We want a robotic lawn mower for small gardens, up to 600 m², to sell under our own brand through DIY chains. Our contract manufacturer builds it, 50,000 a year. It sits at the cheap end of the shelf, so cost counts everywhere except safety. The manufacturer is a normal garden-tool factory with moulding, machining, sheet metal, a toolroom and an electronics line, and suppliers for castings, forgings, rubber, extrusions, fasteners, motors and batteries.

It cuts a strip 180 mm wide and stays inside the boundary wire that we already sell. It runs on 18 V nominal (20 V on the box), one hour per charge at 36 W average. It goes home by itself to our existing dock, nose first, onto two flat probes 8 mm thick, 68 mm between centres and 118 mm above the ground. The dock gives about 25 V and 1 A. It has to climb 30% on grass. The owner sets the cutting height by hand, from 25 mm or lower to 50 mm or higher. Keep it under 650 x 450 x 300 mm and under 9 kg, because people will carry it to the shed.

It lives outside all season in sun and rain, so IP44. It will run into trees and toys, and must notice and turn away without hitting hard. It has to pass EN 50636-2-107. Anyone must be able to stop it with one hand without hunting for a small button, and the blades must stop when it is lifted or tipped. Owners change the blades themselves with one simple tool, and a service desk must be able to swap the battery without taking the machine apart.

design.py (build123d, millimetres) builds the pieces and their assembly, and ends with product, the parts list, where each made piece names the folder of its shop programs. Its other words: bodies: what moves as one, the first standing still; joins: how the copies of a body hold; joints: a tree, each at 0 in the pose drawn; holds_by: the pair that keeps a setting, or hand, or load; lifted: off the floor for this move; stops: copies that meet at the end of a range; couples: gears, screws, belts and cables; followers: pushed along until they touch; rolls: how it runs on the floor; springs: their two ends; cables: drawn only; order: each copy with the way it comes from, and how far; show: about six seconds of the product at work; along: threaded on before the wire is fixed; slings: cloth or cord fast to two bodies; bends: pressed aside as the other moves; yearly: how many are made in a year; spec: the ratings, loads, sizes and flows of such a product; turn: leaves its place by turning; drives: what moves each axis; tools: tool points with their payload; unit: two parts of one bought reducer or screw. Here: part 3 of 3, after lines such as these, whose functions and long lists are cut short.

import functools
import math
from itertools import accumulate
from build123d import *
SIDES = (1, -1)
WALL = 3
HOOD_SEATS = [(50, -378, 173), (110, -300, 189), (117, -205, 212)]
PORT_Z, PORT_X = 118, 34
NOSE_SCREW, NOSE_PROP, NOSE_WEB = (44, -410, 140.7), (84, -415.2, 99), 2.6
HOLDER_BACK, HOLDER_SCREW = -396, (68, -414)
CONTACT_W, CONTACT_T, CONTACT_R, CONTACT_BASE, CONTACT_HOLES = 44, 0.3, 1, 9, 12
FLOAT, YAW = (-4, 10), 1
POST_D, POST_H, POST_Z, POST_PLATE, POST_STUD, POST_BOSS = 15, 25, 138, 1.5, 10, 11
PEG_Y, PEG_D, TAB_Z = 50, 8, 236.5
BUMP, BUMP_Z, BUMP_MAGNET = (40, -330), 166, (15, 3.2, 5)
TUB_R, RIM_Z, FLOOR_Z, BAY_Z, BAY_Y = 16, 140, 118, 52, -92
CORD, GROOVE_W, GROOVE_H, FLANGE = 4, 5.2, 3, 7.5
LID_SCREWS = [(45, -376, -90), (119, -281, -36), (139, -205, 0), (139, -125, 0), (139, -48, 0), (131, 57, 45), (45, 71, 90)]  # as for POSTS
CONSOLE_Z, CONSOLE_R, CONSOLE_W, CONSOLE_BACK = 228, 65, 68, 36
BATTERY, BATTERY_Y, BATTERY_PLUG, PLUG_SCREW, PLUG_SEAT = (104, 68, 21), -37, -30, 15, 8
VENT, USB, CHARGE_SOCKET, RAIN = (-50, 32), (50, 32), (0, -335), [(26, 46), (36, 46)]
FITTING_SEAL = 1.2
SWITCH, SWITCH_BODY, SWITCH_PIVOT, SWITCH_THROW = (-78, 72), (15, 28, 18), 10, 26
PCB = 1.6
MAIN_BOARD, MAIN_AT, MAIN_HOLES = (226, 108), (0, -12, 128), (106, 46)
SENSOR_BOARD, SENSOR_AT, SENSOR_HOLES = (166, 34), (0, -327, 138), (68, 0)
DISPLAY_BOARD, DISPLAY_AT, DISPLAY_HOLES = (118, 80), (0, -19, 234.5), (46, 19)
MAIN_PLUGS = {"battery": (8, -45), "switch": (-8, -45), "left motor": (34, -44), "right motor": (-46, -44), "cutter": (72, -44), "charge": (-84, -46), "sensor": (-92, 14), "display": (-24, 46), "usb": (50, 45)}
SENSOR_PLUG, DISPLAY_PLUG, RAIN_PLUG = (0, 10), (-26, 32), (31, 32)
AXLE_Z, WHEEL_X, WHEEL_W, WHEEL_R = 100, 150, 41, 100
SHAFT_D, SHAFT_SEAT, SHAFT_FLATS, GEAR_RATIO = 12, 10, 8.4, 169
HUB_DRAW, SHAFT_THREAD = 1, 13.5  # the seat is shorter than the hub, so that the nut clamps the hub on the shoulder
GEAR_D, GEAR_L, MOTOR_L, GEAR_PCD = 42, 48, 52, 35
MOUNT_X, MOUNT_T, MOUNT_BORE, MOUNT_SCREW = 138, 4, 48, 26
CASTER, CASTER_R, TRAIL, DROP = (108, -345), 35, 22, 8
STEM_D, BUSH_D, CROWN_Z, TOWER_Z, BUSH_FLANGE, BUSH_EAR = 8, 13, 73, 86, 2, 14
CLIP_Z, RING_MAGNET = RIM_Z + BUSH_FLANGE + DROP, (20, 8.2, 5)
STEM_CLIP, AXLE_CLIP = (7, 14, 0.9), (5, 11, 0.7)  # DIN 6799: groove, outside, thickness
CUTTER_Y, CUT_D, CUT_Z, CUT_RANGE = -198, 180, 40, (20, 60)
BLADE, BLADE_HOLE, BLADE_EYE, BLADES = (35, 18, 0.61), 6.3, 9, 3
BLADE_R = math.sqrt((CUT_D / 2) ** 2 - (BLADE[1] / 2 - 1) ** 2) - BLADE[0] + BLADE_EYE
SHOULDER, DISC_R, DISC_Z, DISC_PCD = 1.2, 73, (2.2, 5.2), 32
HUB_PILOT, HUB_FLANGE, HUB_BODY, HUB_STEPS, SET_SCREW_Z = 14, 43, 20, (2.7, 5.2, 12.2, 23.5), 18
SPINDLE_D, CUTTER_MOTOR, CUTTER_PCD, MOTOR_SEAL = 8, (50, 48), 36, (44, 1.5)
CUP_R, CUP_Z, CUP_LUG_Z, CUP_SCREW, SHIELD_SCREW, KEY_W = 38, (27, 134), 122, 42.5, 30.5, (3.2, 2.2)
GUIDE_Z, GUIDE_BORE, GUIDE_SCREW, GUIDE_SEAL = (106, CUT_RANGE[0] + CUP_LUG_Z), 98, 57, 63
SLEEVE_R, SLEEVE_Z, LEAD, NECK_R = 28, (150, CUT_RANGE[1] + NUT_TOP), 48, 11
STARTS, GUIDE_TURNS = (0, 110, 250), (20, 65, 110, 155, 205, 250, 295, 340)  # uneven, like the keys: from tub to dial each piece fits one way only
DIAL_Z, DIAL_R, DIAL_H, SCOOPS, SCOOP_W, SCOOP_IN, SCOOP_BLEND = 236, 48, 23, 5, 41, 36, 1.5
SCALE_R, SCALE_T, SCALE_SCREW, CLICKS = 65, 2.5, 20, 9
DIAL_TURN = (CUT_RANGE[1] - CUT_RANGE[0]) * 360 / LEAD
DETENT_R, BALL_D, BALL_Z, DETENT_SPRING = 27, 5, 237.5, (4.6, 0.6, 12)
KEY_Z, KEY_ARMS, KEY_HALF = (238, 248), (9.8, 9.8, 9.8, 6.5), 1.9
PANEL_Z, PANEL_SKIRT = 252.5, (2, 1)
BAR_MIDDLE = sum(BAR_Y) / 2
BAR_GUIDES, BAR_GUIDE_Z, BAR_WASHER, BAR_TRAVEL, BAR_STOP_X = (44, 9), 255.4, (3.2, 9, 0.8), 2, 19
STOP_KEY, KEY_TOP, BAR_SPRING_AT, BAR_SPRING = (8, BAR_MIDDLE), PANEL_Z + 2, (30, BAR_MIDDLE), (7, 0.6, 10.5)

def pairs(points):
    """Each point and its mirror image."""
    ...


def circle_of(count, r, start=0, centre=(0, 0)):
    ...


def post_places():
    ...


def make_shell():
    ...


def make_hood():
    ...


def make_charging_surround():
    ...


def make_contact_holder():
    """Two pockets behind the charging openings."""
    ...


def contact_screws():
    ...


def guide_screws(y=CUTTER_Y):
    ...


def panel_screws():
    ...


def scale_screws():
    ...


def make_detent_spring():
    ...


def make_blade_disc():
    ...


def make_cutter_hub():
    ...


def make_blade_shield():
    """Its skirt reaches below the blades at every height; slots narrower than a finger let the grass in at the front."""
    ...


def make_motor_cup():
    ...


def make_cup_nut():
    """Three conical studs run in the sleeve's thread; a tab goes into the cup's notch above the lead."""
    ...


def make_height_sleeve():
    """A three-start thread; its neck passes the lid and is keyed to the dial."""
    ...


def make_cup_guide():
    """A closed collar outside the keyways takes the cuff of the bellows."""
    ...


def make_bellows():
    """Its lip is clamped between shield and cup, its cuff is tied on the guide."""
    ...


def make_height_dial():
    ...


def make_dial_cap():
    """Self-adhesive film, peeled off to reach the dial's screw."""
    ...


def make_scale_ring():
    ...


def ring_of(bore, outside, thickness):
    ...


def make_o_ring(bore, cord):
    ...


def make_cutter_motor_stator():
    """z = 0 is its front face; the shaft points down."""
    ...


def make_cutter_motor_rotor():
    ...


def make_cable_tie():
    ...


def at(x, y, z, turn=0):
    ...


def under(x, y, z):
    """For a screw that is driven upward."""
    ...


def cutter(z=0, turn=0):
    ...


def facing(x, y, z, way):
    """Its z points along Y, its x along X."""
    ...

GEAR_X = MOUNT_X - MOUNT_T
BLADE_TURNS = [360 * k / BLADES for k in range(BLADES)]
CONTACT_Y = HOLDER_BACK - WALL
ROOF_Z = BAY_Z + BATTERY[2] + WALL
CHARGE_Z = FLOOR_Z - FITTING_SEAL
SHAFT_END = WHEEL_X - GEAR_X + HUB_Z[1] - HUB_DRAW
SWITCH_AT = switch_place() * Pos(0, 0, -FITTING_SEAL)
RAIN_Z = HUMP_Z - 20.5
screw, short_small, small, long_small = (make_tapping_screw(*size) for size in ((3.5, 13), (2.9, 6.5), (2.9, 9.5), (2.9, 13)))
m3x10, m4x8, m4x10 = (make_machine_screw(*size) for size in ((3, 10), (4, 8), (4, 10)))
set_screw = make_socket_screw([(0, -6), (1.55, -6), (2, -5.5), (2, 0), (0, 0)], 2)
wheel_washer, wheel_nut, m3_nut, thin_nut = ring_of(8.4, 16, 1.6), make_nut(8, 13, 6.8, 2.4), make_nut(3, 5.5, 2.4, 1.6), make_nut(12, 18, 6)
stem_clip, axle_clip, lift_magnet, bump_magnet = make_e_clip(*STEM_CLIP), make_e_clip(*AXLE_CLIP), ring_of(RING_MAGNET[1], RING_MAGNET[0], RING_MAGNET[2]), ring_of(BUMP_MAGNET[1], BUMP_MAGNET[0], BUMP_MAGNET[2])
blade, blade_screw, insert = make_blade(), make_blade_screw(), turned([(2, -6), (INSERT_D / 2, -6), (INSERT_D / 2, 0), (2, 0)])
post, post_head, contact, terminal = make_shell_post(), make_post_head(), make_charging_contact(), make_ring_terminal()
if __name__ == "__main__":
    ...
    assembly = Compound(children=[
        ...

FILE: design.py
        *[at(x, y, CLIP_Z + STEM_CLIP[2] + 0.06) * lift_magnet for x, y in pairs([CASTER])],  # Lift magnet
        at(0, CUTTER_Y, 0) * make_cup_guide(),  # Cup guide-1
        at(0, CUTTER_Y, FLOOR_Z - 0.75) * make_o_ring(2 * GUIDE_SEAL - 2, 2),  # Guide seal-1
        *[at(x, y, FLOOR_Z + WALL) * screw for x, y in guide_screws()],  # Guide screw
        at(0, CUTTER_Y, 0) * make_bellows(),  # Bellows-1
        at(0, CUTTER_Y, GUIDE_Z[0] + 3) * make_cable_tie(),  # Bellows tie-1
        cutter() * make_motor_cup(),  # Motor cup-1
        cutter() * make_cup_nut(),  # Cup nut-1
        *[cutter() * at(0, side * CUP_SCREW, CUP_Z[1] + WALL) * screw for side in SIDES],  # Cup nut screw
        cutter(CUP_Z[0] + WALL - 0.57) * make_o_ring(*MOTOR_SEAL),  # Motor seal-1
        cutter(CUP_Z[0] + WALL) * make_cutter_motor_stator(),  # Cutter motor stator-1
        cutter(CUP_Z[0] + WALL) * make_cutter_motor_rotor(),  # Cutter motor rotor-1
        *[cutter() * under(x, y, CUP_Z[0]) * m4x8 for x, y in circle_of(4, CUTTER_PCD / 2, 45)],  # Cutter motor screw
        cutter() * make_blade_shield(),  # Blade shield-1
        *[cutter() * under(x, y, CUP_Z[0] - 2.5) * small for x, y in circle_of(4, SHIELD_SCREW)],  # Shield screw
        cutter() * make_cutter_hub(),  # Cutter hub-1
        cutter() * Location((9.5, 0, SET_SCREW_Z), (0, 90, 0)) * set_screw,  # Hub set screw-1
        cutter(HUB_STEPS[0] - 1) * ring_of(4.3, 12, 1),  # Spindle washer-1
        cutter() * under(0, 0, HUB_STEPS[0] - 1) * m4x10,  # Spindle screw-1
        cutter() * make_blade_disc(),  # Blade disc-1
        *[cutter() * under(x, y, DISC_Z[0]) * m4x10 for x, y in circle_of(BLADES, DISC_PCD / 2, 60)],  # Disc screw
        *[cutter(0, turn) * under(BLADE_R, 0, SHOULDER) * insert for turn in BLADE_TURNS],  # Disc insert
        *[cutter(0, turn) * at(BLADE_R, 0, 0) * blade for turn in BLADE_TURNS],  # Blade
        *[cutter(0, turn) * under(BLADE_R, 0, 0) * blade_screw for turn in BLADE_TURNS],  # Blade screw
        at(0, CUTTER_Y, 0) * make_height_sleeve(),  # Height sleeve-1

        at(0, CUTTER_Y, DIAL_Z - SCALE_T - 1.35) * make_o_ring(21.5, 2),  # Neck seal-1
        at(0, CUTTER_Y, 0) * make_scale_ring(),  # Scale ring-1
        *[at(x, y, DIAL_Z) * small for x, y in scale_screws()],  # Scale screw
        at(0, CUTTER_Y - DETENT_R, BALL_Z - BALL_D / 2 - DETENT_SPRING[2]) * make_detent_spring(),  # Detent spring-1
        at(0, CUTTER_Y - DETENT_R, BALL_Z) * Solid.make_sphere(BALL_D / 2),  # Detent ball-1
        at(0, CUTTER_Y, 0) * make_height_dial(),  # Height dial-1
        at(0, CUTTER_Y, KEY_Z[1] + 3) * screw,  # Dial screw-1
        at(0, CUTTER_Y, DIAL_Z + DIAL_H - 0.5) * make_dial_cap(),  # Dial cap-1
        *[under(x, y, POST_Z + POST_H) * insert for x, y in post_places()],  # Post insert
        *[at(x, y, POST_Z) * post for x, y in post_places()],  # Shell post
        *[at(x, y, POST_Z + POST_H) * post_head for x, y in post_places()],  # Post head
        *[under(x, y, RIM_Z - GROOVE_H - 2.6) * m4x8 for x, y in post_places()],  # Post screw
        Location() * make_shell(),  # Shell-1
        Location() * make_hood(),  # Hood-1
        *[under(x, y, z - WALL) * long_small for x, y, z in pairs(HOOD_SEATS)],  # Hood screw
        Location() * make_charging_surround(),  # Charging surround-1
        *[under(x, y, z - WALL + 0.55) * screw for x, y, z in pairs([NOSE_SCREW])],  # Surround screw
        *[facing(x, y + NOSE_WEB + 0.1, z, 1) * long_small for x, y, z in pairs([NOSE_PROP])],  # Web screw
        Location() * make_contact_holder(),  # Contact holder-1
        *[facing(side * HOLDER_SCREW[0], HOLDER_SCREW[1] + WALL, PORT_Z, 1) * long_small for side in SIDES],  # Holder screw
        *[facing(side * PORT_X, CONTACT_Y, PORT_Z, -1) * contact for side in SIDES],  # Charging contact
        *[facing(x, CONTACT_Y - CONTACT_T, PORT_Z, -1) * m3x10 for x in contact_screws()],  # Contact screw
        *[facing(side * (PORT_X - CONTACT_HOLES), HOLDER_BACK, PORT_Z, 1) * terminal for side in SIDES],  # Ring terminal
        *[facing(x, HOLDER_BACK + 0.8 * (abs(x) < PORT_X), PORT_Z, 1) * m3_nut for x in contact_screws()],  # Contact nut
        *[under(x, y, BUMP_Z) * bump_magnet for x, y in pairs([BUMP])],  # Bump magnet
        *[under(x, y, BUMP_Z - BUMP_MAGNET[2]) * long_small for x, y in pairs([BUMP])],  # Magnet screw
        at(0, PEG_Y, TAB_Z + WALL + 0.3) * ring_of(3.2, 12, 1),  # Peg washer-1
        at(0, PEG_Y, TAB_Z + WALL + 1.3) * small,  # Peg screw-1
    ])


def copies(name, *numbers):
    """The names of copies: 1 to n if one number is given, else from the first to the second."""
    return [f"{name}-{k}" for k in range(numbers[0] if len(numbers) > 1 else 1, numbers[-1] + 1)]


def ones(*names, k=1):
    return [f"{name}-{k}" for name in names]


def made(name, material, finish, **more):
    return {name: {"folder": name.lower().replace(" ", "_"), "material": material, "finish": finish, **more}}


def bought(size, *names, **more):
    return {name: {"bought": size, **more} for name in names}


def put(what, way=None, travel=20, **more):
    return {"put": [what] if isinstance(what, str) else what, **({"from": way, "travel": travel} if way else {}), **more}


def tapped(d, pitch, a, b, male=False):
    return {"male": male, "d": d, "pitch": pitch, "from": list(a), "to": list(b)}


UP, DOWN, AHEAD, BEHIND = [0, 0, 1], [0, 0, -1], [0, -1, 0], [0, 1, 0]
GREY, DARK, BLACK, RED, PALE = "#47494b plastic", "#333436 plastic", "#1c1d1e plastic", "#d8231f plastic", "#d9dbdd plastic"
HANDS = (("left", 1, 1), ("right", -1, 2))
GEARMOTOR = "brushless motor 42 mm, 18 V 20 W 5400 rpm, with Hall sensors and planetary gearbox 169:1"
CUTTER_UNIT = "brushless motor 50 x 48, 18 V 50 W 3000 rpm, Hall sensors, two sealed ball bearings"
MAIN_SWITCH = "sealed toggle switch, on-off, 15 A 28 V, M12 x 0.75 bush, IP67"
BUFFER = "rubber-metal buffer 15 x 25, M4 stud and M4 female thread, 55 Shore A"
SWITCH_OUT = Plane(SWITCH_AT).z_dir
CASTER_RINGS = ("Caster bearing outer ring", "Caster bearing inner ring")
SPINDLE_END = HUB_STEPS[0] + 0.3 - CUP_Z[0] - WALL
TRAVEL = (CUT_RANGE[1] - CUT_RANGE[0]) / 2


def drive_steps(hand, side, k):
    """The bearing is pressed into the bare mount by its outer ring. A nut on the M8 end then draws the shaft into it, against a tube
    that bears on the inner ring and stops on the shaft's shoulder: nothing pushes on motor or gearbox."""
    out, inward = [side, 0, 0], [-side, 0, 0]
    return [{"group": f"{hand} drive", "steps": [
        put(f"Motor mount-{k}"), put(ones("Bearing outer ring", "Bearing inner ring", k=k), out), put(f"Mount seal-{k}", inward),
        put(ones("Gearbox housing", "Gearbox output", "Wheel motor stator", "Wheel motor rotor", k=k), inward, 60),
        put(copies("Screw seal", 4 * k - 3, 4 * k), out), put(copies("Gearbox screw", 4 * k - 3, 4 * k), out), put(f"Lip seal-{k}", out, 50)]},
        put(f"@{hand} drive", out, 115), put(copies("Mount screw", 4 * k - 3, 4 * k), out)]


def caster_steps(hand, side, k):
    """The sleeve is pressed into the first bearing through the empty seat, with the inner ring on the anvil.
    The second bearing is pressed on by both rings at once, with sleeve and hub on the anvil."""
    return [put(f"Caster bush-{2 * k - 1}", DOWN), put(f"Caster bush-{2 * k}", UP), put(f"Bush screw-{2 * k - 1}", DOWN), put(f"Bush screw-{2 * k}", UP),
            {"group": f"{hand} roller", "steps": [put(f"Caster wheel-{k}"), put(ones(*CASTER_RINGS, k=2 * k - 1), [1, 0, 0]), put(f"Caster sleeve-{k}", [-1, 0, 0], 30), put(ones(*CASTER_RINGS, k=2 * k), [-1, 0, 0])]},
            {"group": f"{hand} caster", "steps": [put(f"Caster fork-{k}"), put(f"Caster stem-{k}", DOWN, 95), put(f"@{hand} roller", DOWN, 50), put(f"Caster axle-{k}", [-1, 0, 0], 40), put(f"Axle clip-{k}", UP, 12)]},
            put(f"@{hand} caster", DOWN, 90), put(f"Stem clip-{2 * k - 1}", AHEAD, 14), put(f"Lift magnet-{k}", UP), put(f"Stem clip-{2 * k}", AHEAD, 14)]


def wheel_steps(hand, side, k):
    out = [side, 0, 0]
    return [{"group": f"{hand} wheel", "steps": [put(f"Wheel hub-{k}"), put(f"Drive wheel-{k}", out, 30), put(f"Tyre-{k}", out, 45)]},
            put(f"@{hand} wheel", out, 50), put(f"Wheel washer-{k}", out, 25), put(f"Wheel nut-{k}", out, 25), put(f"Wheel face-{k}", out, 30)]


def cable(d, colour, *points, body="chassis"):
    return {"d": d, "finish": f"{colour} rubber", "through": [[p[0], list(p[1:])] if isinstance(p[0], str) else [body, list(p)] for p in points]}


def plug(name, height, aside=0):
    """The last two points of a lead that drops into a socket of the main board."""
    x, y = MAIN_PLUGS[name]
    return [(MAIN_AT[0] + x + aside, MAIN_AT[1] + y, MAIN_AT[2] + PCB + height + above) for above in (10, 0)]


def arch(name, height, span, aside=0):
    """A lead that rises span behind its socket and comes over into it in a half circle."""
    (x, y, z), end = plug(name, height, aside)
    return [(x, y + span / 2 * (1 + math.cos(a)), z + abs(span) / 2 * math.sin(a)) for a in (k * math.pi / 4 for k in range(5))] + [end]


def switch_lead(side):
    """From one tab of the main switch, under the right motor and round the main board's front edge."""
    x, y, z = (SWITCH_AT * Pos(0, side * 8, -SWITCH_BODY[2] - 7)).position
    return [(x, y, z), (x, y - 5, z), *[(u + side * 1.6, v, w - side) for u, v, w in ((-80, 4, 68), (-81, -36, 70), (-72, -68, 84), (-44, -82, 101), (-16, -85, 120))], *arch("switch", 11, -29, side * 2)]


def display_loom():
    """It lies in a loop over the main board, so that the lid can be lifted off its sleeve and tipped aside before it is unplugged."""
    x, y = DISPLAY_AT[0] + DISPLAY_PLUG[0], DISPLAY_AT[1] + DISPLAY_PLUG[1]
    loop = [(u, v, 189 - 3.6 * k) for k, (u, v) in enumerate(circle_of(8, 36, 130, (-14, -18)))]
    return [(x, y, DISPLAY_AT[2] - 5.7), (x, y, DISPLAY_AT[2] - 24), *loop[1:], (-12, 25, 160), *plug("display", 6)]


product = {
    "name": "Robotic lawn mower, 600 m2, 20 V",
    "yearly": 50000,
    "pieces": {
        **made("Shell", "ASA", GREY), **made("Hood", "ASA", GREY), **made("Charging surround", "ASA", DARK),
        **made("Contact holder", "PA6-GF30", BLACK), **made("Charging contact", "phosphor bronze", "nickel", flexible=True),
        **made("Comb", "PP-GF30", "#252627 plastic"),
        **made("Tub", "PP-GF30", BLACK), **made("Lid", "ASA", DARK), **made("Battery hatch", "ASA", BLACK), **made("Hatch gasket", "foam", "black rubber"),
        **made("Main board", "FR4", "green"), **made("Sensor board", "FR4", "green"), **made("Display board", "FR4", "green"),
        **made("Rain electrode", "stainless steel 304", "stainless steel"),
        **made("Control panel", "ASA", "#94979a plastic"), **made("Keymat", "silicone", PALE), **made("Display window", "PC", "smoked clear"),
        **made("Stop bar", "ASA", "#e5391f plastic"), **made("Stop spring", "stainless steel 304", "stainless steel"),
        **made("Wheel hub", "sintered stainless steel", "stainless steel"), **made("Drive wheel", "PP", BLACK), **made("Tyre", "TPE", "#262728 rubber"), **made("Wheel face", "ASA", RED), **made("Motor mount", "PA6-GF30", BLACK),
        **made("Caster fork", "PA6-GF30", BLACK), **made("Caster wheel", "PP", BLACK), **made("Caster bush", "acetal (POM)", PALE),
        **made("Caster stem", "stainless steel 304", "stainless steel"), **made("Caster axle", "stainless steel 304", "stainless steel"),
        **made("Cup guide", "acetal (POM)", PALE), **made("Motor cup", "PA6-GF30", BLACK), **made("Cup nut", "PA6-GF30", BLACK), **made("Height sleeve", "acetal (POM)", PALE),
        **made("Bellows", "rubber EPDM", "black rubber"), **made("Blade shield", "PP-GF30", BLACK), **made("Blade disc", "PA6-GF30", BLACK),
        **made("Cutter hub", "aluminium 6061-T6", "aluminium", threads=[tapped(4, 0.7, (x, y, HUB_STEPS[1]), (x, y, HUB_STEPS[2])) for x, y in circle_of(BLADES, DISC_PCD / 2, 60)]),
        **made("Blade", "stainless steel 420", "stainless steel"),
        **made("Blade screw", "stainless steel 304", "stainless steel", threads=[tapped(4, 0.7, (0, 0, -SHOULDER - 0.9), (0, 0, -8.2), True)]),
        **made("Height dial", "ASA", RED), **made("Dial cap", "PC", RED), **made("Scale ring", "ASA", PALE), **made("Detent spring", "stainless steel 304", "stainless steel"),
        **bought("TAPPING 3.5x13", "Lid screw", "Comb screw", "Hatch screw", "Mount screw", "Guide screw", "Cup nut screw", "Dial screw", "Surround screw", finish="stainless steel"),
        **bought("TAPPING 2.9x9.5", "Main board screw", "Display board screw", "Panel screw", "Shield screw", "Scale screw", "Peg screw",
                 "Sensor board screw", "Bush screw", "Battery socket screw", finish="stainless steel"),
        **bought("TAPPING 2.9x13", "Hood screw", "Holder screw", "Web screw", "Magnet screw", finish="stainless steel"), **bought("TAPPING 2.9x6.5", "Stop screw", finish="stainless steel"),
        # Every M4 screw, the blade screws too, carries a pre-applied locking patch that is not listed
        **bought("ISO4762 M4x10", "Gearbox screw", finish="stainless steel"), **bought("ISO7045 M4x8", "Cutter motor screw", "Post screw", finish="stainless steel"),
        **bought("ISO7045 M4x10", "Spindle screw", "Disc screw", finish="stainless steel"), **bought("ISO7045 M3x10", "Contact screw", finish="stainless steel"),
        **bought("ISO4026 M4x6", "Hub set screw", finish="stainless steel"), **bought("ISO10511 M3", "Contact nut", finish="stainless steel"), **bought("ISO4035 M12x1.5", "Fitting nut"),
        **bought("ISO7040 M8", "Wheel nut"), **bought("ISO7089 M8", "Wheel washer"), **bought("INSERT M4x6", "Disc insert", "Post insert"), **bought("ISO4035 M12x0.75", "Switch nut", finish="stainless steel"),
        **bought("DIN6799 7", "Stem clip", finish="stainless steel"), **bought("DIN6799 5", "Axle clip", finish="stainless steel"), **bought("BALL 5", "Detent ball", finish="stainless steel"),
        **bought("BEARING 6801", "Bearing inner ring", "Bearing outer ring"), **bought("sealed ball bearing 688-2RS, 8 x 16 x 5", *CASTER_RINGS, material="stainless steel 420", finish="stainless steel"),
        **bought("ground spacer sleeve 6.2 x 8 x 24", "Caster sleeve", material="stainless steel 304", finish="stainless steel"),
        **bought(BUFFER, "Shell post", material="rubber NR", finish="black rubber", grams=7, threads=[tapped(4, 0.7, (0, 0, 0), (0, 0, 5.5))]),
        **bought(BUFFER, "Post head", finish="zinc steel", grams=3, threads=[tapped(4, 0.7, (0, 0, 0), (0, 0, POST_STUD), True)]),
        **bought(MAIN_SWITCH, "Main switch", finish=BLACK, grams=20, threads=[tapped(12, 0.75, (0, 0, 0), (0, 0, SWITCH_PIVOT + 3), True)]), **bought(MAIN_SWITCH, "Switch lever", finish="nickel", grams=3),
        **bought("washer DIN 9021 3.2 x 9 x 0.8", "Stop washer", material="stainless steel 304", finish="stainless steel"),
        **bought("ORING 50x2", "Mount seal"), **bought("ORING 124x2", "Guide seal"), **bought("ORING 21.5x2", "Neck seal"), **bought("ORING 44x1.5", "Motor seal"),
        **bought("bonded seal M4, 4.5 x 7 x 1, stainless with NBR lip", "Screw seal", material="stainless steel 304", finish="stainless steel"),
        **bought("washer DIN 9021 4.3 x 12 x 1", "Spindle washer", material="stainless steel 304", finish="stainless steel"),
        **bought("penny washer 3.2 x 12 x 1", "Peg washer", material="stainless steel 304", finish="blackened steel"),
        **bought("rotary shaft lip seal 12 x 22 x 4, NBR", "Lip seal", material="rubber NBR", finish="black rubber"),
        **bought("closed-cell silicone sponge cord 4 mm, spliced to a ring", "Lid seal", material="silicone", finish="white rubber"),
        **bought("flat sealing washer 12 x 17.5 x 1.5, EPDM", "Fitting seal", "Switch seal", material="rubber EPDM", finish="black rubber"),
        **bought("panel socket M8 x 1, 2 poles 4 A, M12 x 1.5 body, IP67", "Charge socket", material="PA6", finish=BLACK, grams=5, threads=[tapped(12, 1.5, (0, 0, 0), (0, 0, -12), True), tapped(8, 1, (0, 0, 3), (0, 0, 11), True)]),
        **bought("angled plug M8 x 1 with coupling nut, 2 poles 4 A, IP67", "Charge plug", material="PA6", finish=BLACK, grams=6, threads=[tapped(8, 1, (0, 0, 0), (0, 0, 8.6))]),
        **bought("floating blade socket, 3 poles 15 A", "Battery socket", material="PA6", finish=BLACK, grams=4),
        **bought("crimp spring socket for a 3 mm pin", "Electrode socket", material="phosphor bronze", finish="tin"),
        **bought("cable tie 3.6 x 370", "Bellows tie", material="PA6", finish=BLACK),
        **bought("neodymium ring magnet 20 x 8.2 x 5", "Lift magnet", finish="nickel", grams=9.8), **bought("neodymium ring magnet 15 x 3.2 x 5", "Bump magnet", finish="nickel", grams=6.3),
        **bought("crimp ring terminal M3, 1 mm2", "Ring terminal", material="copper", finish="tin"),
        **bought("membrane vent plug M12 x 1.5, IP67", "Vent", material="PA6", finish=BLACK, grams=3, threads=[tapped(12, 1.5, (0, 0, 0), (0, 0, 12), True)]),
        **bought("panel USB-C socket M12 x 1.5 with rubber cap, IP67", "USB socket", material="PA6", finish=BLACK, grams=8, threads=[tapped(12, 1.5, (0, 0, 0), (0, 0, 16), True)]),
        **bought("lithium-ion battery pack 5S1P 18650, 20 V max (18 V) 2.0 Ah, with protection board, thermistor and 3-pole blade plug", "Battery pack", finish="#4a76c8 plastic", grams=280),
        **bought(GEARMOTOR, "Gearbox housing", finish="steel", grams=210, threads=[tapped(4, 0.7, (x, y, 0), (x, y, -7.5)) for x, y in circle_of(4, GEAR_PCD / 2)]),
        **bought(GEARMOTOR, "Gearbox output", finish="steel", grams=150, threads=[tapped(8, 1.25, (0, 0, SHAFT_END), (0, 0, SHAFT_END + SHAFT_THREAD), True)]),
        **bought(GEARMOTOR, "Wheel motor stator", finish="zinc steel", grams=220), **bought(GEARMOTOR, "Wheel motor rotor", finish="steel", grams=80),
        **bought(CUTTER_UNIT, "Cutter motor stator", finish="aluminium", grams=330, threads=[tapped(4, 0.7, (x, y, 0), (x, y, 7)) for x, y in circle_of(4, CUTTER_PCD / 2, 45)]),
        **bought(CUTTER_UNIT, "Cutter motor rotor", finish="steel", grams=130, threads=[tapped(4, 0.7, (0, 0, SPINDLE_END), (0, 0, SPINDLE_END + 11))]),
    },
    "bodies": {
        "chassis": ["Tub-1"],
        "shell": ones("Shell", "Hood", "Charging surround", "Contact holder", "Comb") + [c for name, n in (("Hood screw", 6), ("Surround screw", 2), ("Web screw", 2), ("Holder screw", 2), ("Charging contact", 2), ("Contact screw", 4), ("Ring terminal", 2),
                  ("Contact nut", 4), ("Post insert", 4), ("Post head", 4), ("Comb screw", 2), ("Bump magnet", 2), ("Magnet screw", 2)) for c in copies(name, n)],
        **{f"{hand} wheel": ones("Wheel hub", "Drive wheel", "Tyre", "Wheel face", "Wheel washer", "Wheel nut", "Gearbox output", "Bearing inner ring", k=k) for hand, _, k in HANDS},
        **{f"{hand} rotor": [f"Wheel motor rotor-{k}"] for hand, _, k in HANDS},
        **{f"{hand} caster": ones("Caster fork", "Caster stem", "Caster axle", "Axle clip", "Caster sleeve", "Lift magnet", k=k) + copies("Stem clip", 2 * k - 1, 2 * k) + copies(CASTER_RINGS[1], 2 * k - 1, 2 * k) for hand, _, k in HANDS},
        **{f"{hand} caster wheel": [f"Caster wheel-{k}", *copies(CASTER_RINGS[0], 2 * k - 1, 2 * k)] for hand, _, k in HANDS},
        "dial": ones("Height dial", "Height sleeve", "Dial screw", "Dial cap"),
        "detent": ["Detent ball-1"],
        "cutter carrier": ones("Motor cup", "Cup nut", "Motor seal", "Cutter motor stator", "Blade shield") + copies("Cup nut screw", 2) + copies("Cutter motor screw", 4) + copies("Shield screw", 4),
        "cutter": ones("Cutter motor rotor", "Cutter hub", "Hub set screw", "Spindle washer", "Spindle screw", "Blade disc") + copies("Disc screw", BLADES) + copies("Disc insert", BLADES) + copies("Blade screw", BLADES),
        **{f"blade {k}": [f"Blade-{k}"] for k in range(1, BLADES + 1)},
        "stop bar": ["Stop bar-1", *copies("Stop washer", 4), *copies("Stop screw", 4)],
        "switch lever": ["Switch lever-1"],
    },
    "joins": [
        *[join for _, _, k in HANDS for join in (
            [f"Drive wheel-{k}", f"Wheel hub-{k}", "overmould"], [f"Tyre-{k}", f"Drive wheel-{k}", "overmould"], [f"Wheel face-{k}", f"Drive wheel-{k}", "snap"],
            [f"Bearing outer ring-{k}", f"Motor mount-{k}", "press"], [f"Bearing inner ring-{k}", f"Gearbox output-{k}", "press"], [f"Lip seal-{k}", f"Motor mount-{k}", "press"],
            [f"Caster stem-{k}", f"Caster fork-{k}", "press"], [f"Rain electrode-{k}", "Lid-1", "press"],
            [f"Electrode socket-{k}", f"Rain electrode-{k}", "press"])],  # a sprung socket, pushed on by hand
        *[[insert, piece, "press"] for piece, inserts in (("Blade disc-1", copies("Disc insert", BLADES)), ("Shell-1", copies("Post insert", 4))) for insert in inserts],  # knurled inserts, set hot
        *[[f"{ring}-{k}", f"{seat}-{(k + 1) // 2}", "press"] for ring, seat in zip(CASTER_RINGS, ("Caster wheel", "Caster sleeve")) for k in range(1, 5)],
        ["Hatch gasket-1", "Battery hatch-1", "glue"], ["Display window-1", "Control panel-1", "glue"], ["Dial cap-1", "Height dial-1", "glue"],
        ["Bellows tie-1", "Bellows-1", "tie"], ["Bellows-1", "Cup guide-1", "clamp"],
        ["Bellows-1", "Motor cup-1", "clamp"],  # its lip is squeezed by a fifth between cup and shield
    ],
    "joints": [
        *[joint for hand, side, k in HANDS for joint in (
            {"name": f"{hand} wheel", "type": "hinge", "on": "chassis", "moves": f"{hand} wheel", "at": [side * (MOUNT_X + 3), 0, AXLE_Z], "axis": [1, 0, 0]},
            {"name": f"{hand} rotor", "type": "hinge", "on": "chassis", "moves": f"{hand} rotor", "at": [side * (GEAR_X - GEAR_L - 4), 0, AXLE_Z], "axis": [1, 0, 0]},
            # A caster swivels without end, and on the ground too; only its drop needs the nose lifted
            {"name": f"{hand} caster", "type": "turn-slide", "on": "chassis", "moves": f"{hand} caster", "at": [side * CASTER[0], CASTER[1], TOWER_Z + 4], "axis": UP, "range": {"slide": [-DROP, 0], "turn": [-180, 180]}, "lifted": True},
            {"name": f"{hand} caster wheel", "type": "hinge", "on": f"{hand} caster", "moves": f"{hand} caster wheel", "at": [side * CASTER[0], CASTER[1] + TRAIL, CASTER_R], "axis": [1, 0, 0]})],
        {"name": "dial", "type": "hinge", "on": "chassis", "moves": "dial", "at": [0, CUTTER_Y, CONSOLE_Z - 5], "axis": UP, "range": [-DIAL_TURN / 2, DIAL_TURN / 2], "holds_by": ["Detent ball-1", "Height dial-1"]},
        {"name": "detent", "type": "slide", "on": "chassis", "moves": "detent", "at": [0, CUTTER_Y - DETENT_R, BALL_Z], "axis": UP, "range": [-1.1, 0.1]},
        {"name": "height", "type": "slide", "on": "chassis", "moves": "cutter carrier", "at": [0, CUTTER_Y, FLOOR_Z], "axis": UP, "range": [-TRAVEL, TRAVEL]},
        {"name": "cutter", "type": "hinge", "on": "cutter carrier", "moves": "cutter", "at": [0, CUTTER_Y, CUT_Z + CUP_Z[0] + 7], "axis": UP},
        *[{"name": f"blade {k + 1}", "type": "hinge", "on": "cutter", "moves": f"blade {k + 1}", "at": [x, y, CUT_Z + 0.3], "axis": UP} for k, (x, y) in enumerate(circle_of(BLADES, BLADE_R, 0, (0, CUTTER_Y)))],
        # On its rubber posts the shell also gives a little in height and tilt
        {"name": "shell", "type": "turn-slide", "on": "chassis", "moves": "shell", "at": [0, PEG_Y, TAB_Z + WALL / 2], "axis": BEHIND, "about": UP, "range": {"slide": list(FLOAT), "turn": [-YAW, YAW]}},
        # The stop bar also tips when it is pressed at an edge
        {"name": "stop", "type": "slide", "on": "chassis", "moves": "stop bar", "at": [0, BAR_MIDDLE, BAR_GUIDE_Z], "axis": DOWN, "range": [0, BAR_TRAVEL]},
        {"name": "main switch", "type": "hinge", "on": "chassis", "moves": "switch lever", "at": list((SWITCH_AT * Pos(0, 0, SWITCH_PIVOT)).position), "axis": [1, 0, 0], "range": [-SWITCH_THROW, 0], "holds_by": ["Switch lever-1", "Main switch-1"]},
    ],
    "stops": [
        {"joint": "height", "at": -TRAVEL, "between": ["Motor cup-1", "Cup guide-1"]}, {"joint": "height", "at": TRAVEL, "between": ["Cup nut-1", "Height sleeve-1"]},
        {"joint": "stop", "at": 0, "between": ["Stop washer-1", "Control panel-1"]}, {"joint": "stop", "at": BAR_TRAVEL, "between": ["Stop bar-1", "Control panel-1"]},
        *[{"joint": "shell.slide", "at": end, "between": ["Shell-1", "Lid-1"]} for end in FLOAT],  # the shell's side ribs end its turn on the lid likewise
    ],
    "couples": [
        *[{"follows": f"{hand} rotor", "drive": f"{hand} wheel", "ratio": GEAR_RATIO, "between": ones("Wheel motor rotor", "Gearbox output", k=k), "unit": True} for hand, _, k in HANDS],
        {"follows": "height", "drive": "dial", "ratio": -LEAD / 360, "between": ["Cup nut-1", "Height sleeve-1"], "starts": len(STARTS)},
    ],
    "followers": [{"joint": "detent", "between": ["Detent ball-1", "Height dial-1"], "toward": 1}],
    "springs": [
        {"copy": "Detent spring-1", "from": ["chassis", [0, CUTTER_Y - DETENT_R, BALL_Z - BALL_D / 2 - DETENT_SPRING[2]]], "to": ["detent", [0, CUTTER_Y - DETENT_R, BALL_Z - BALL_D / 2]]},
        *[{"copy": f"Stop spring-{k + 1}", "from": ["chassis", [x, y, PANEL_Z]], "to": ["stop bar", [x, y, PANEL_Z + BAR_SPRING[2]]]} for k, (x, y) in enumerate(pairs([BAR_SPRING_AT]))],
        *[{"copy": f"Shell post-{k + 1}", "from": ["chassis", [x, y, POST_Z]], "to": ["shell", [x, y, POST_Z + POST_H - POST_PLATE]]} for k, (x, y) in enumerate(post_places())],
    ],
    "bends": [["Keymat-1", "Stop bar-1"]],
    "slings": [["Bellows-1", "chassis", "cutter carrier"]],
    "rolls": {"along": AHEAD, "wheels": [[f"{hand} {joint}", f"{piece}-{k}"] for hand, _, k in HANDS for joint, piece in (("wheel", "Tyre"), ("caster wheel", "Caster wheel"))]},
    "drives": [
        *[{"joint": f"{hand} wheel", "by": ones("Wheel motor stator", "Wheel motor rotor", k=k), "rated": 3.5, "peak": 4.5, "speed": 192} for hand, _, k in HANDS],
        {"joint": "cutter", "by": ["Cutter motor stator-1", "Cutter motor rotor-1"], "rated": 0.16, "peak": 0.25, "speed": 18000},
    ],
    "tools": [{"on": "Blade disc-1", "at": [0, CUTTER_Y, CUT_Z], "payload_kg": 0}],
    # Rails: the pack gives 18 V (21 V full) through the 10 A fuse and the main switch, 2 A in use and 9 A at most. The dock gives 25 V 1 A to the contacts
    # and to a charger that works without the controller. Pack or dock feeds a step-down converter of 5 V 1 A for the motors' Hall sensors and the gate drivers,
    # and a regulator of 3.3 V 0.6 A for logic and display. The converter runs while the on key, the dock or the controller holds it; let go, the pack gives 0.1 mA.
    # Wheel motors (1.5 A, 2 A peak) and cutter motor (3.3 A, 5 A peak): each has a three-phase MOSFET bridge on the main board, with gate drivers, a shunt and
    # a comparator that ends the pulse at the peak current, and a lead of three phases and five Hall wires.
    # Pickup coils, lift and bump Hall sensors: the sensor board and its loom. Keys, display and rain electrodes: the display board and its loom. USB: its own lead. Tilt: an accelerometer on the main board.
    # Stop bar: two switches on the display board, one to ground and one to 3.3 V. Either, or an open stop or ground core in the loom, clears a latch that opens
    # the motor switch; the controller reads both and must set the latch anew. The buzzer sounds through the sealed walls.
    "cables": [
        cable(4, "red", (0, BATTERY_Y + BATTERY_PLUG, ROOF_Z + 14), (0, -68, 100), (4, -76, 117), (8, -84, 133), *arch("battery", 11, -29)),
        *[cable(2.6, "red", *switch_lead(side)) for side in SIDES],
        *[cable(4, "black", (side * 31, 0, AXLE_Z), (side * 20, -5, AXLE_Z), (side * 14, -18, AXLE_Z), (side * 18, -44, 104), (side * 30, -68, 115), (MAIN_PLUGS[f"{hand} motor"][0], -83, 131),
                *arch(f"{hand} motor", 10, -29)) for hand, side, _ in HANDS],
        cable(4, "black", *[("cutter carrier", x, CUTTER_Y + y, CUT_Z + z) for x, y, z in ((21, 0, CUP_Z[0] + WALL + CUTTER_MOTOR[1]), (28.5, 0, 85), (31, 0, 97), (31, 0, 113), (35.3, 0.1, 125), (46, 1, 131), (55, 11, 133), (56, 25, 138))],
              (52, -156, 188), (48, -136, 192), (46, -114, 181), (52, -92, 171), (62, -73, 168), (70, -61, 162), *plug("cutter", 10)),
        *[cable(2.2, colour, *[("shell", side * (PORT_X - CONTACT_HOLES), HOLDER_BACK + y, z) for y, z in ((1.7, PORT_Z - 12), (4, 99))], *sweep,
                *[(x, y, CHARGE_Z - 16.5 + side * 1.15) for x, y in ((-36, -352), (-29, -338), (-16, CHARGE_SOCKET[1]))])
          for side, colour, sweep in ((1, "red", [(14, -378, 97), (-6, -366, 101), (-26, -362, 103)]), (-1, "black", [(-28, -380, 96), (-36, -366, 97)]))],
        *[cable(2.2, colour, (side * 1.4, CHARGE_SOCKET[1], CHARGE_Z + 12), (side * 1.4, -332, 133.5), (side * 1.4, -324, 134),
                *[(x + side * 1.4, y, z + side * 0.9) for x, y, z in ((-8, -305, 132), (-30, -280, 138), (-70, -255, 139), (-100, -220, 134), (-104, -135, 134), (-92, -98, 141), (-85, -78, 154), (-84, -66, 157))],
                *plug("charge", 7, side * 1.25)) for side, colour in ((-1, "red"), (1, "black"))],
        cable(4, "grey", *[(0, SENSOR_AT[1] + SENSOR_BOARD[1] / 2 + y, SENSOR_AT[2] + PCB + 2.4) for y in (-1.7, 8)], (-14, -286, 143), (-36, -281, 145), (-70, -272, 136), (-97, -264, 131), (-113, -250, 130), (-118, -230, 130),
              (-118, -130, 130), (-115, -95, 136), (-106, -48, 150), (-96, -13, 160), *plug("sensor", 6)),
        cable(4, "grey", *display_loom()),
        *[cable(1.4, "white", (x, y, RAIN_Z), (x, y - 2, 169), (x, y - 14, 165), (DISPLAY_AT[0] + RAIN_PLUG[0] + aside, 18, 178),
                *[(DISPLAY_AT[0] + RAIN_PLUG[0] + aside, DISPLAY_AT[1] + RAIN_PLUG[1], DISPLAY_AT[2] - below) for below in (24, 5.7)]) for (x, y), aside in zip(RAIN, (-1, 1))],
        cable(3, "black", (*USB, BAY_Z - FITTING_SEAL + 16), (*USB, 78), (USB[0], 44, 100), (USB[0], 52, 124), *arch("usb", 6, 21.6)),
    ],
    "order": [
        put("Tub-1"), put(copies("Fitting seal", 3), DOWN), put(["Vent-1", "USB socket-1", "Charge socket-1"], DOWN), put(copies("Fitting nut", 3), UP, 95),
        {"group": "switch", "steps": [put(["Main switch-1", "Switch lever-1"]), put("Switch seal-1", list(SWITCH_OUT), 35)]},
        put("@switch", path=[list(SWITCH_OUT * -30), [0, 0, 90]]), put("Switch nut-1", list(SWITCH_OUT), 35),
        put("Battery socket-1", UP, 70), put(copies("Battery socket screw", 2), UP, 60),
        *[step for hand in HANDS for step in drive_steps(*hand)],
        {"group": "height unit", "steps": [
            put("Motor cup-1"), put("Motor seal-1", UP, 110), put(ones("Cutter motor stator", "Cutter motor rotor"), UP, 135), put(copies("Cutter motor screw", 4), DOWN, 35),
            put("Cutter hub-1", DOWN, 25), put("Spindle washer-1", DOWN), put("Spindle screw-1", DOWN), put("Hub set screw-1", [1, 0, 0], 45),
            put("Cup guide-1", DOWN, 105), put("Guide seal-1", UP, 65), put("Bellows-1", DOWN, 80), put("Bellows tie-1", in_place="tied"),
            put("Blade shield-1", DOWN, 35), put(copies("Shield screw", 4), DOWN, 40),
            put("Cup nut-1", UP), put(copies("Cup nut screw", 2), UP, 25), put("Height sleeve-1", UP, 40, lead=LEAD, at=[0, CUTTER_Y, 0]),
            {"group": "disc", "steps": [put("Blade disc-1"), put(copies("Disc insert", BLADES), DOWN), put(copies("Blade", BLADES), DOWN), put(copies("Blade screw", BLADES), DOWN)]},
            put("@disc", DOWN), put(copies("Disc screw", BLADES), DOWN)]},
        put("@height unit", DOWN, 200), put(copies("Guide screw", len(GUIDE_TURNS)), UP, 35),
        *[step for hand in HANDS for step in caster_steps(*hand)],
        put("Main board-1", UP), put(copies("Main board screw", 4), UP, 25), put("Sensor board-1", UP), put(copies("Sensor board screw", 2), UP, 25),
        {"group": "lid", "steps": [
            put("Lid-1"), put(copies("Rain electrode", 2), UP), put(copies("Electrode socket", 2), DOWN, 50), put("Keymat-1", UP),
            {"group": "panel", "steps": [put("Control panel-1"), put("Display window-1", UP), put(copies("Stop spring", 2), UP),
                                         put("Stop bar-1", UP), put(copies("Stop washer", 4), DOWN), put(copies("Stop screw", 4), DOWN)]},
            put("@panel", UP), put(copies("Panel screw", len(panel_screws())), DOWN, 115), put("Display board-1", DOWN, 100), put(copies("Display board screw", 4), DOWN, 110)]},
        put("Lid seal-1", UP), put("@lid", UP, 115), put(copies("Lid screw", 2 * len(LID_SCREWS)), UP, 70),
        put("Battery pack-1", DOWN, 40), {"group": "hatch", "steps": [put("Battery hatch-1"), put("Hatch gasket-1", UP)]}, put("@hatch", DOWN), put(copies("Hatch screw", 6), DOWN),
        put("Neck seal-1", UP), put("Scale ring-1", UP, 25), put(copies("Scale screw", 3), UP, 25), put("Detent spring-1", UP, 30), put("Detent ball-1", UP),
        put("Height dial-1", UP), put("Dial screw-1", UP, 25), put("Dial cap-1", UP),
        {"group": "shell", "steps": [
            put("Shell-1"), put("Charging surround-1", AHEAD, 70), put(copies("Surround screw", 2), DOWN, 115), put(copies("Web screw", 2), BEHIND), put("Hood-1", UP, 100), put(copies("Hood screw", 6), DOWN, 40),
            {"group": "contacts", "steps": [put("Contact holder-1"), put(copies("Charging contact", 2), AHEAD, 30), put(copies("Contact screw", 4), AHEAD, 35), put(copies("Ring terminal", 2), BEHIND), put(copies("Contact nut", 4), BEHIND)]},
            put("@contacts", path=[[0, 25, 0], [0, 0, -100]]), put(copies("Holder screw", 2), BEHIND),
            put("Comb-1", DOWN, 100), put(copies("Comb screw", 2), DOWN, 100),
            put(copies("Post insert", 4), DOWN, 40), *[put(ones("Shell post", "Post head", k=k), DOWN, 40) for k in range(1, 5)], put(copies("Bump magnet", 2), DOWN, 40), put(copies("Magnet screw", 2), DOWN, 40)]},
        put("@shell", UP, 230), put("Peg washer-1", UP, 30), put("Peg screw-1", UP, 40), put(copies("Post screw", 4), DOWN, 100), put("Charge plug-1", DOWN),
        *[step for hand in HANDS for step in wheel_steps(*hand)],
    ],
    "show": [
        {"move": {"dial": 112.5}, "seconds": 1},
        {"move": {"roll": 450, "cutter": -2160}, "seconds": 2, "steady": True},
        {"move": {"shell.slide": 8, "cutter": -2520}, "seconds": 0.3},
        {"move": {"roll": 200, "shell.slide": 0, "left caster.turn": 180, "right caster.turn": 180, "cutter": -3960}, "seconds": 1.4},
        {"move": {"stop": BAR_TRAVEL, "cutter": -4320}, "seconds": 0.5},
        {"move": {"stop": 0, "dial": -112.5}, "seconds": 1.2},
    ],
    "spec": {"size": [390, 570, 260], "grams": 7800, "volts": 18, "watts": 36, "run_hours": 1, "ip": 44},
}
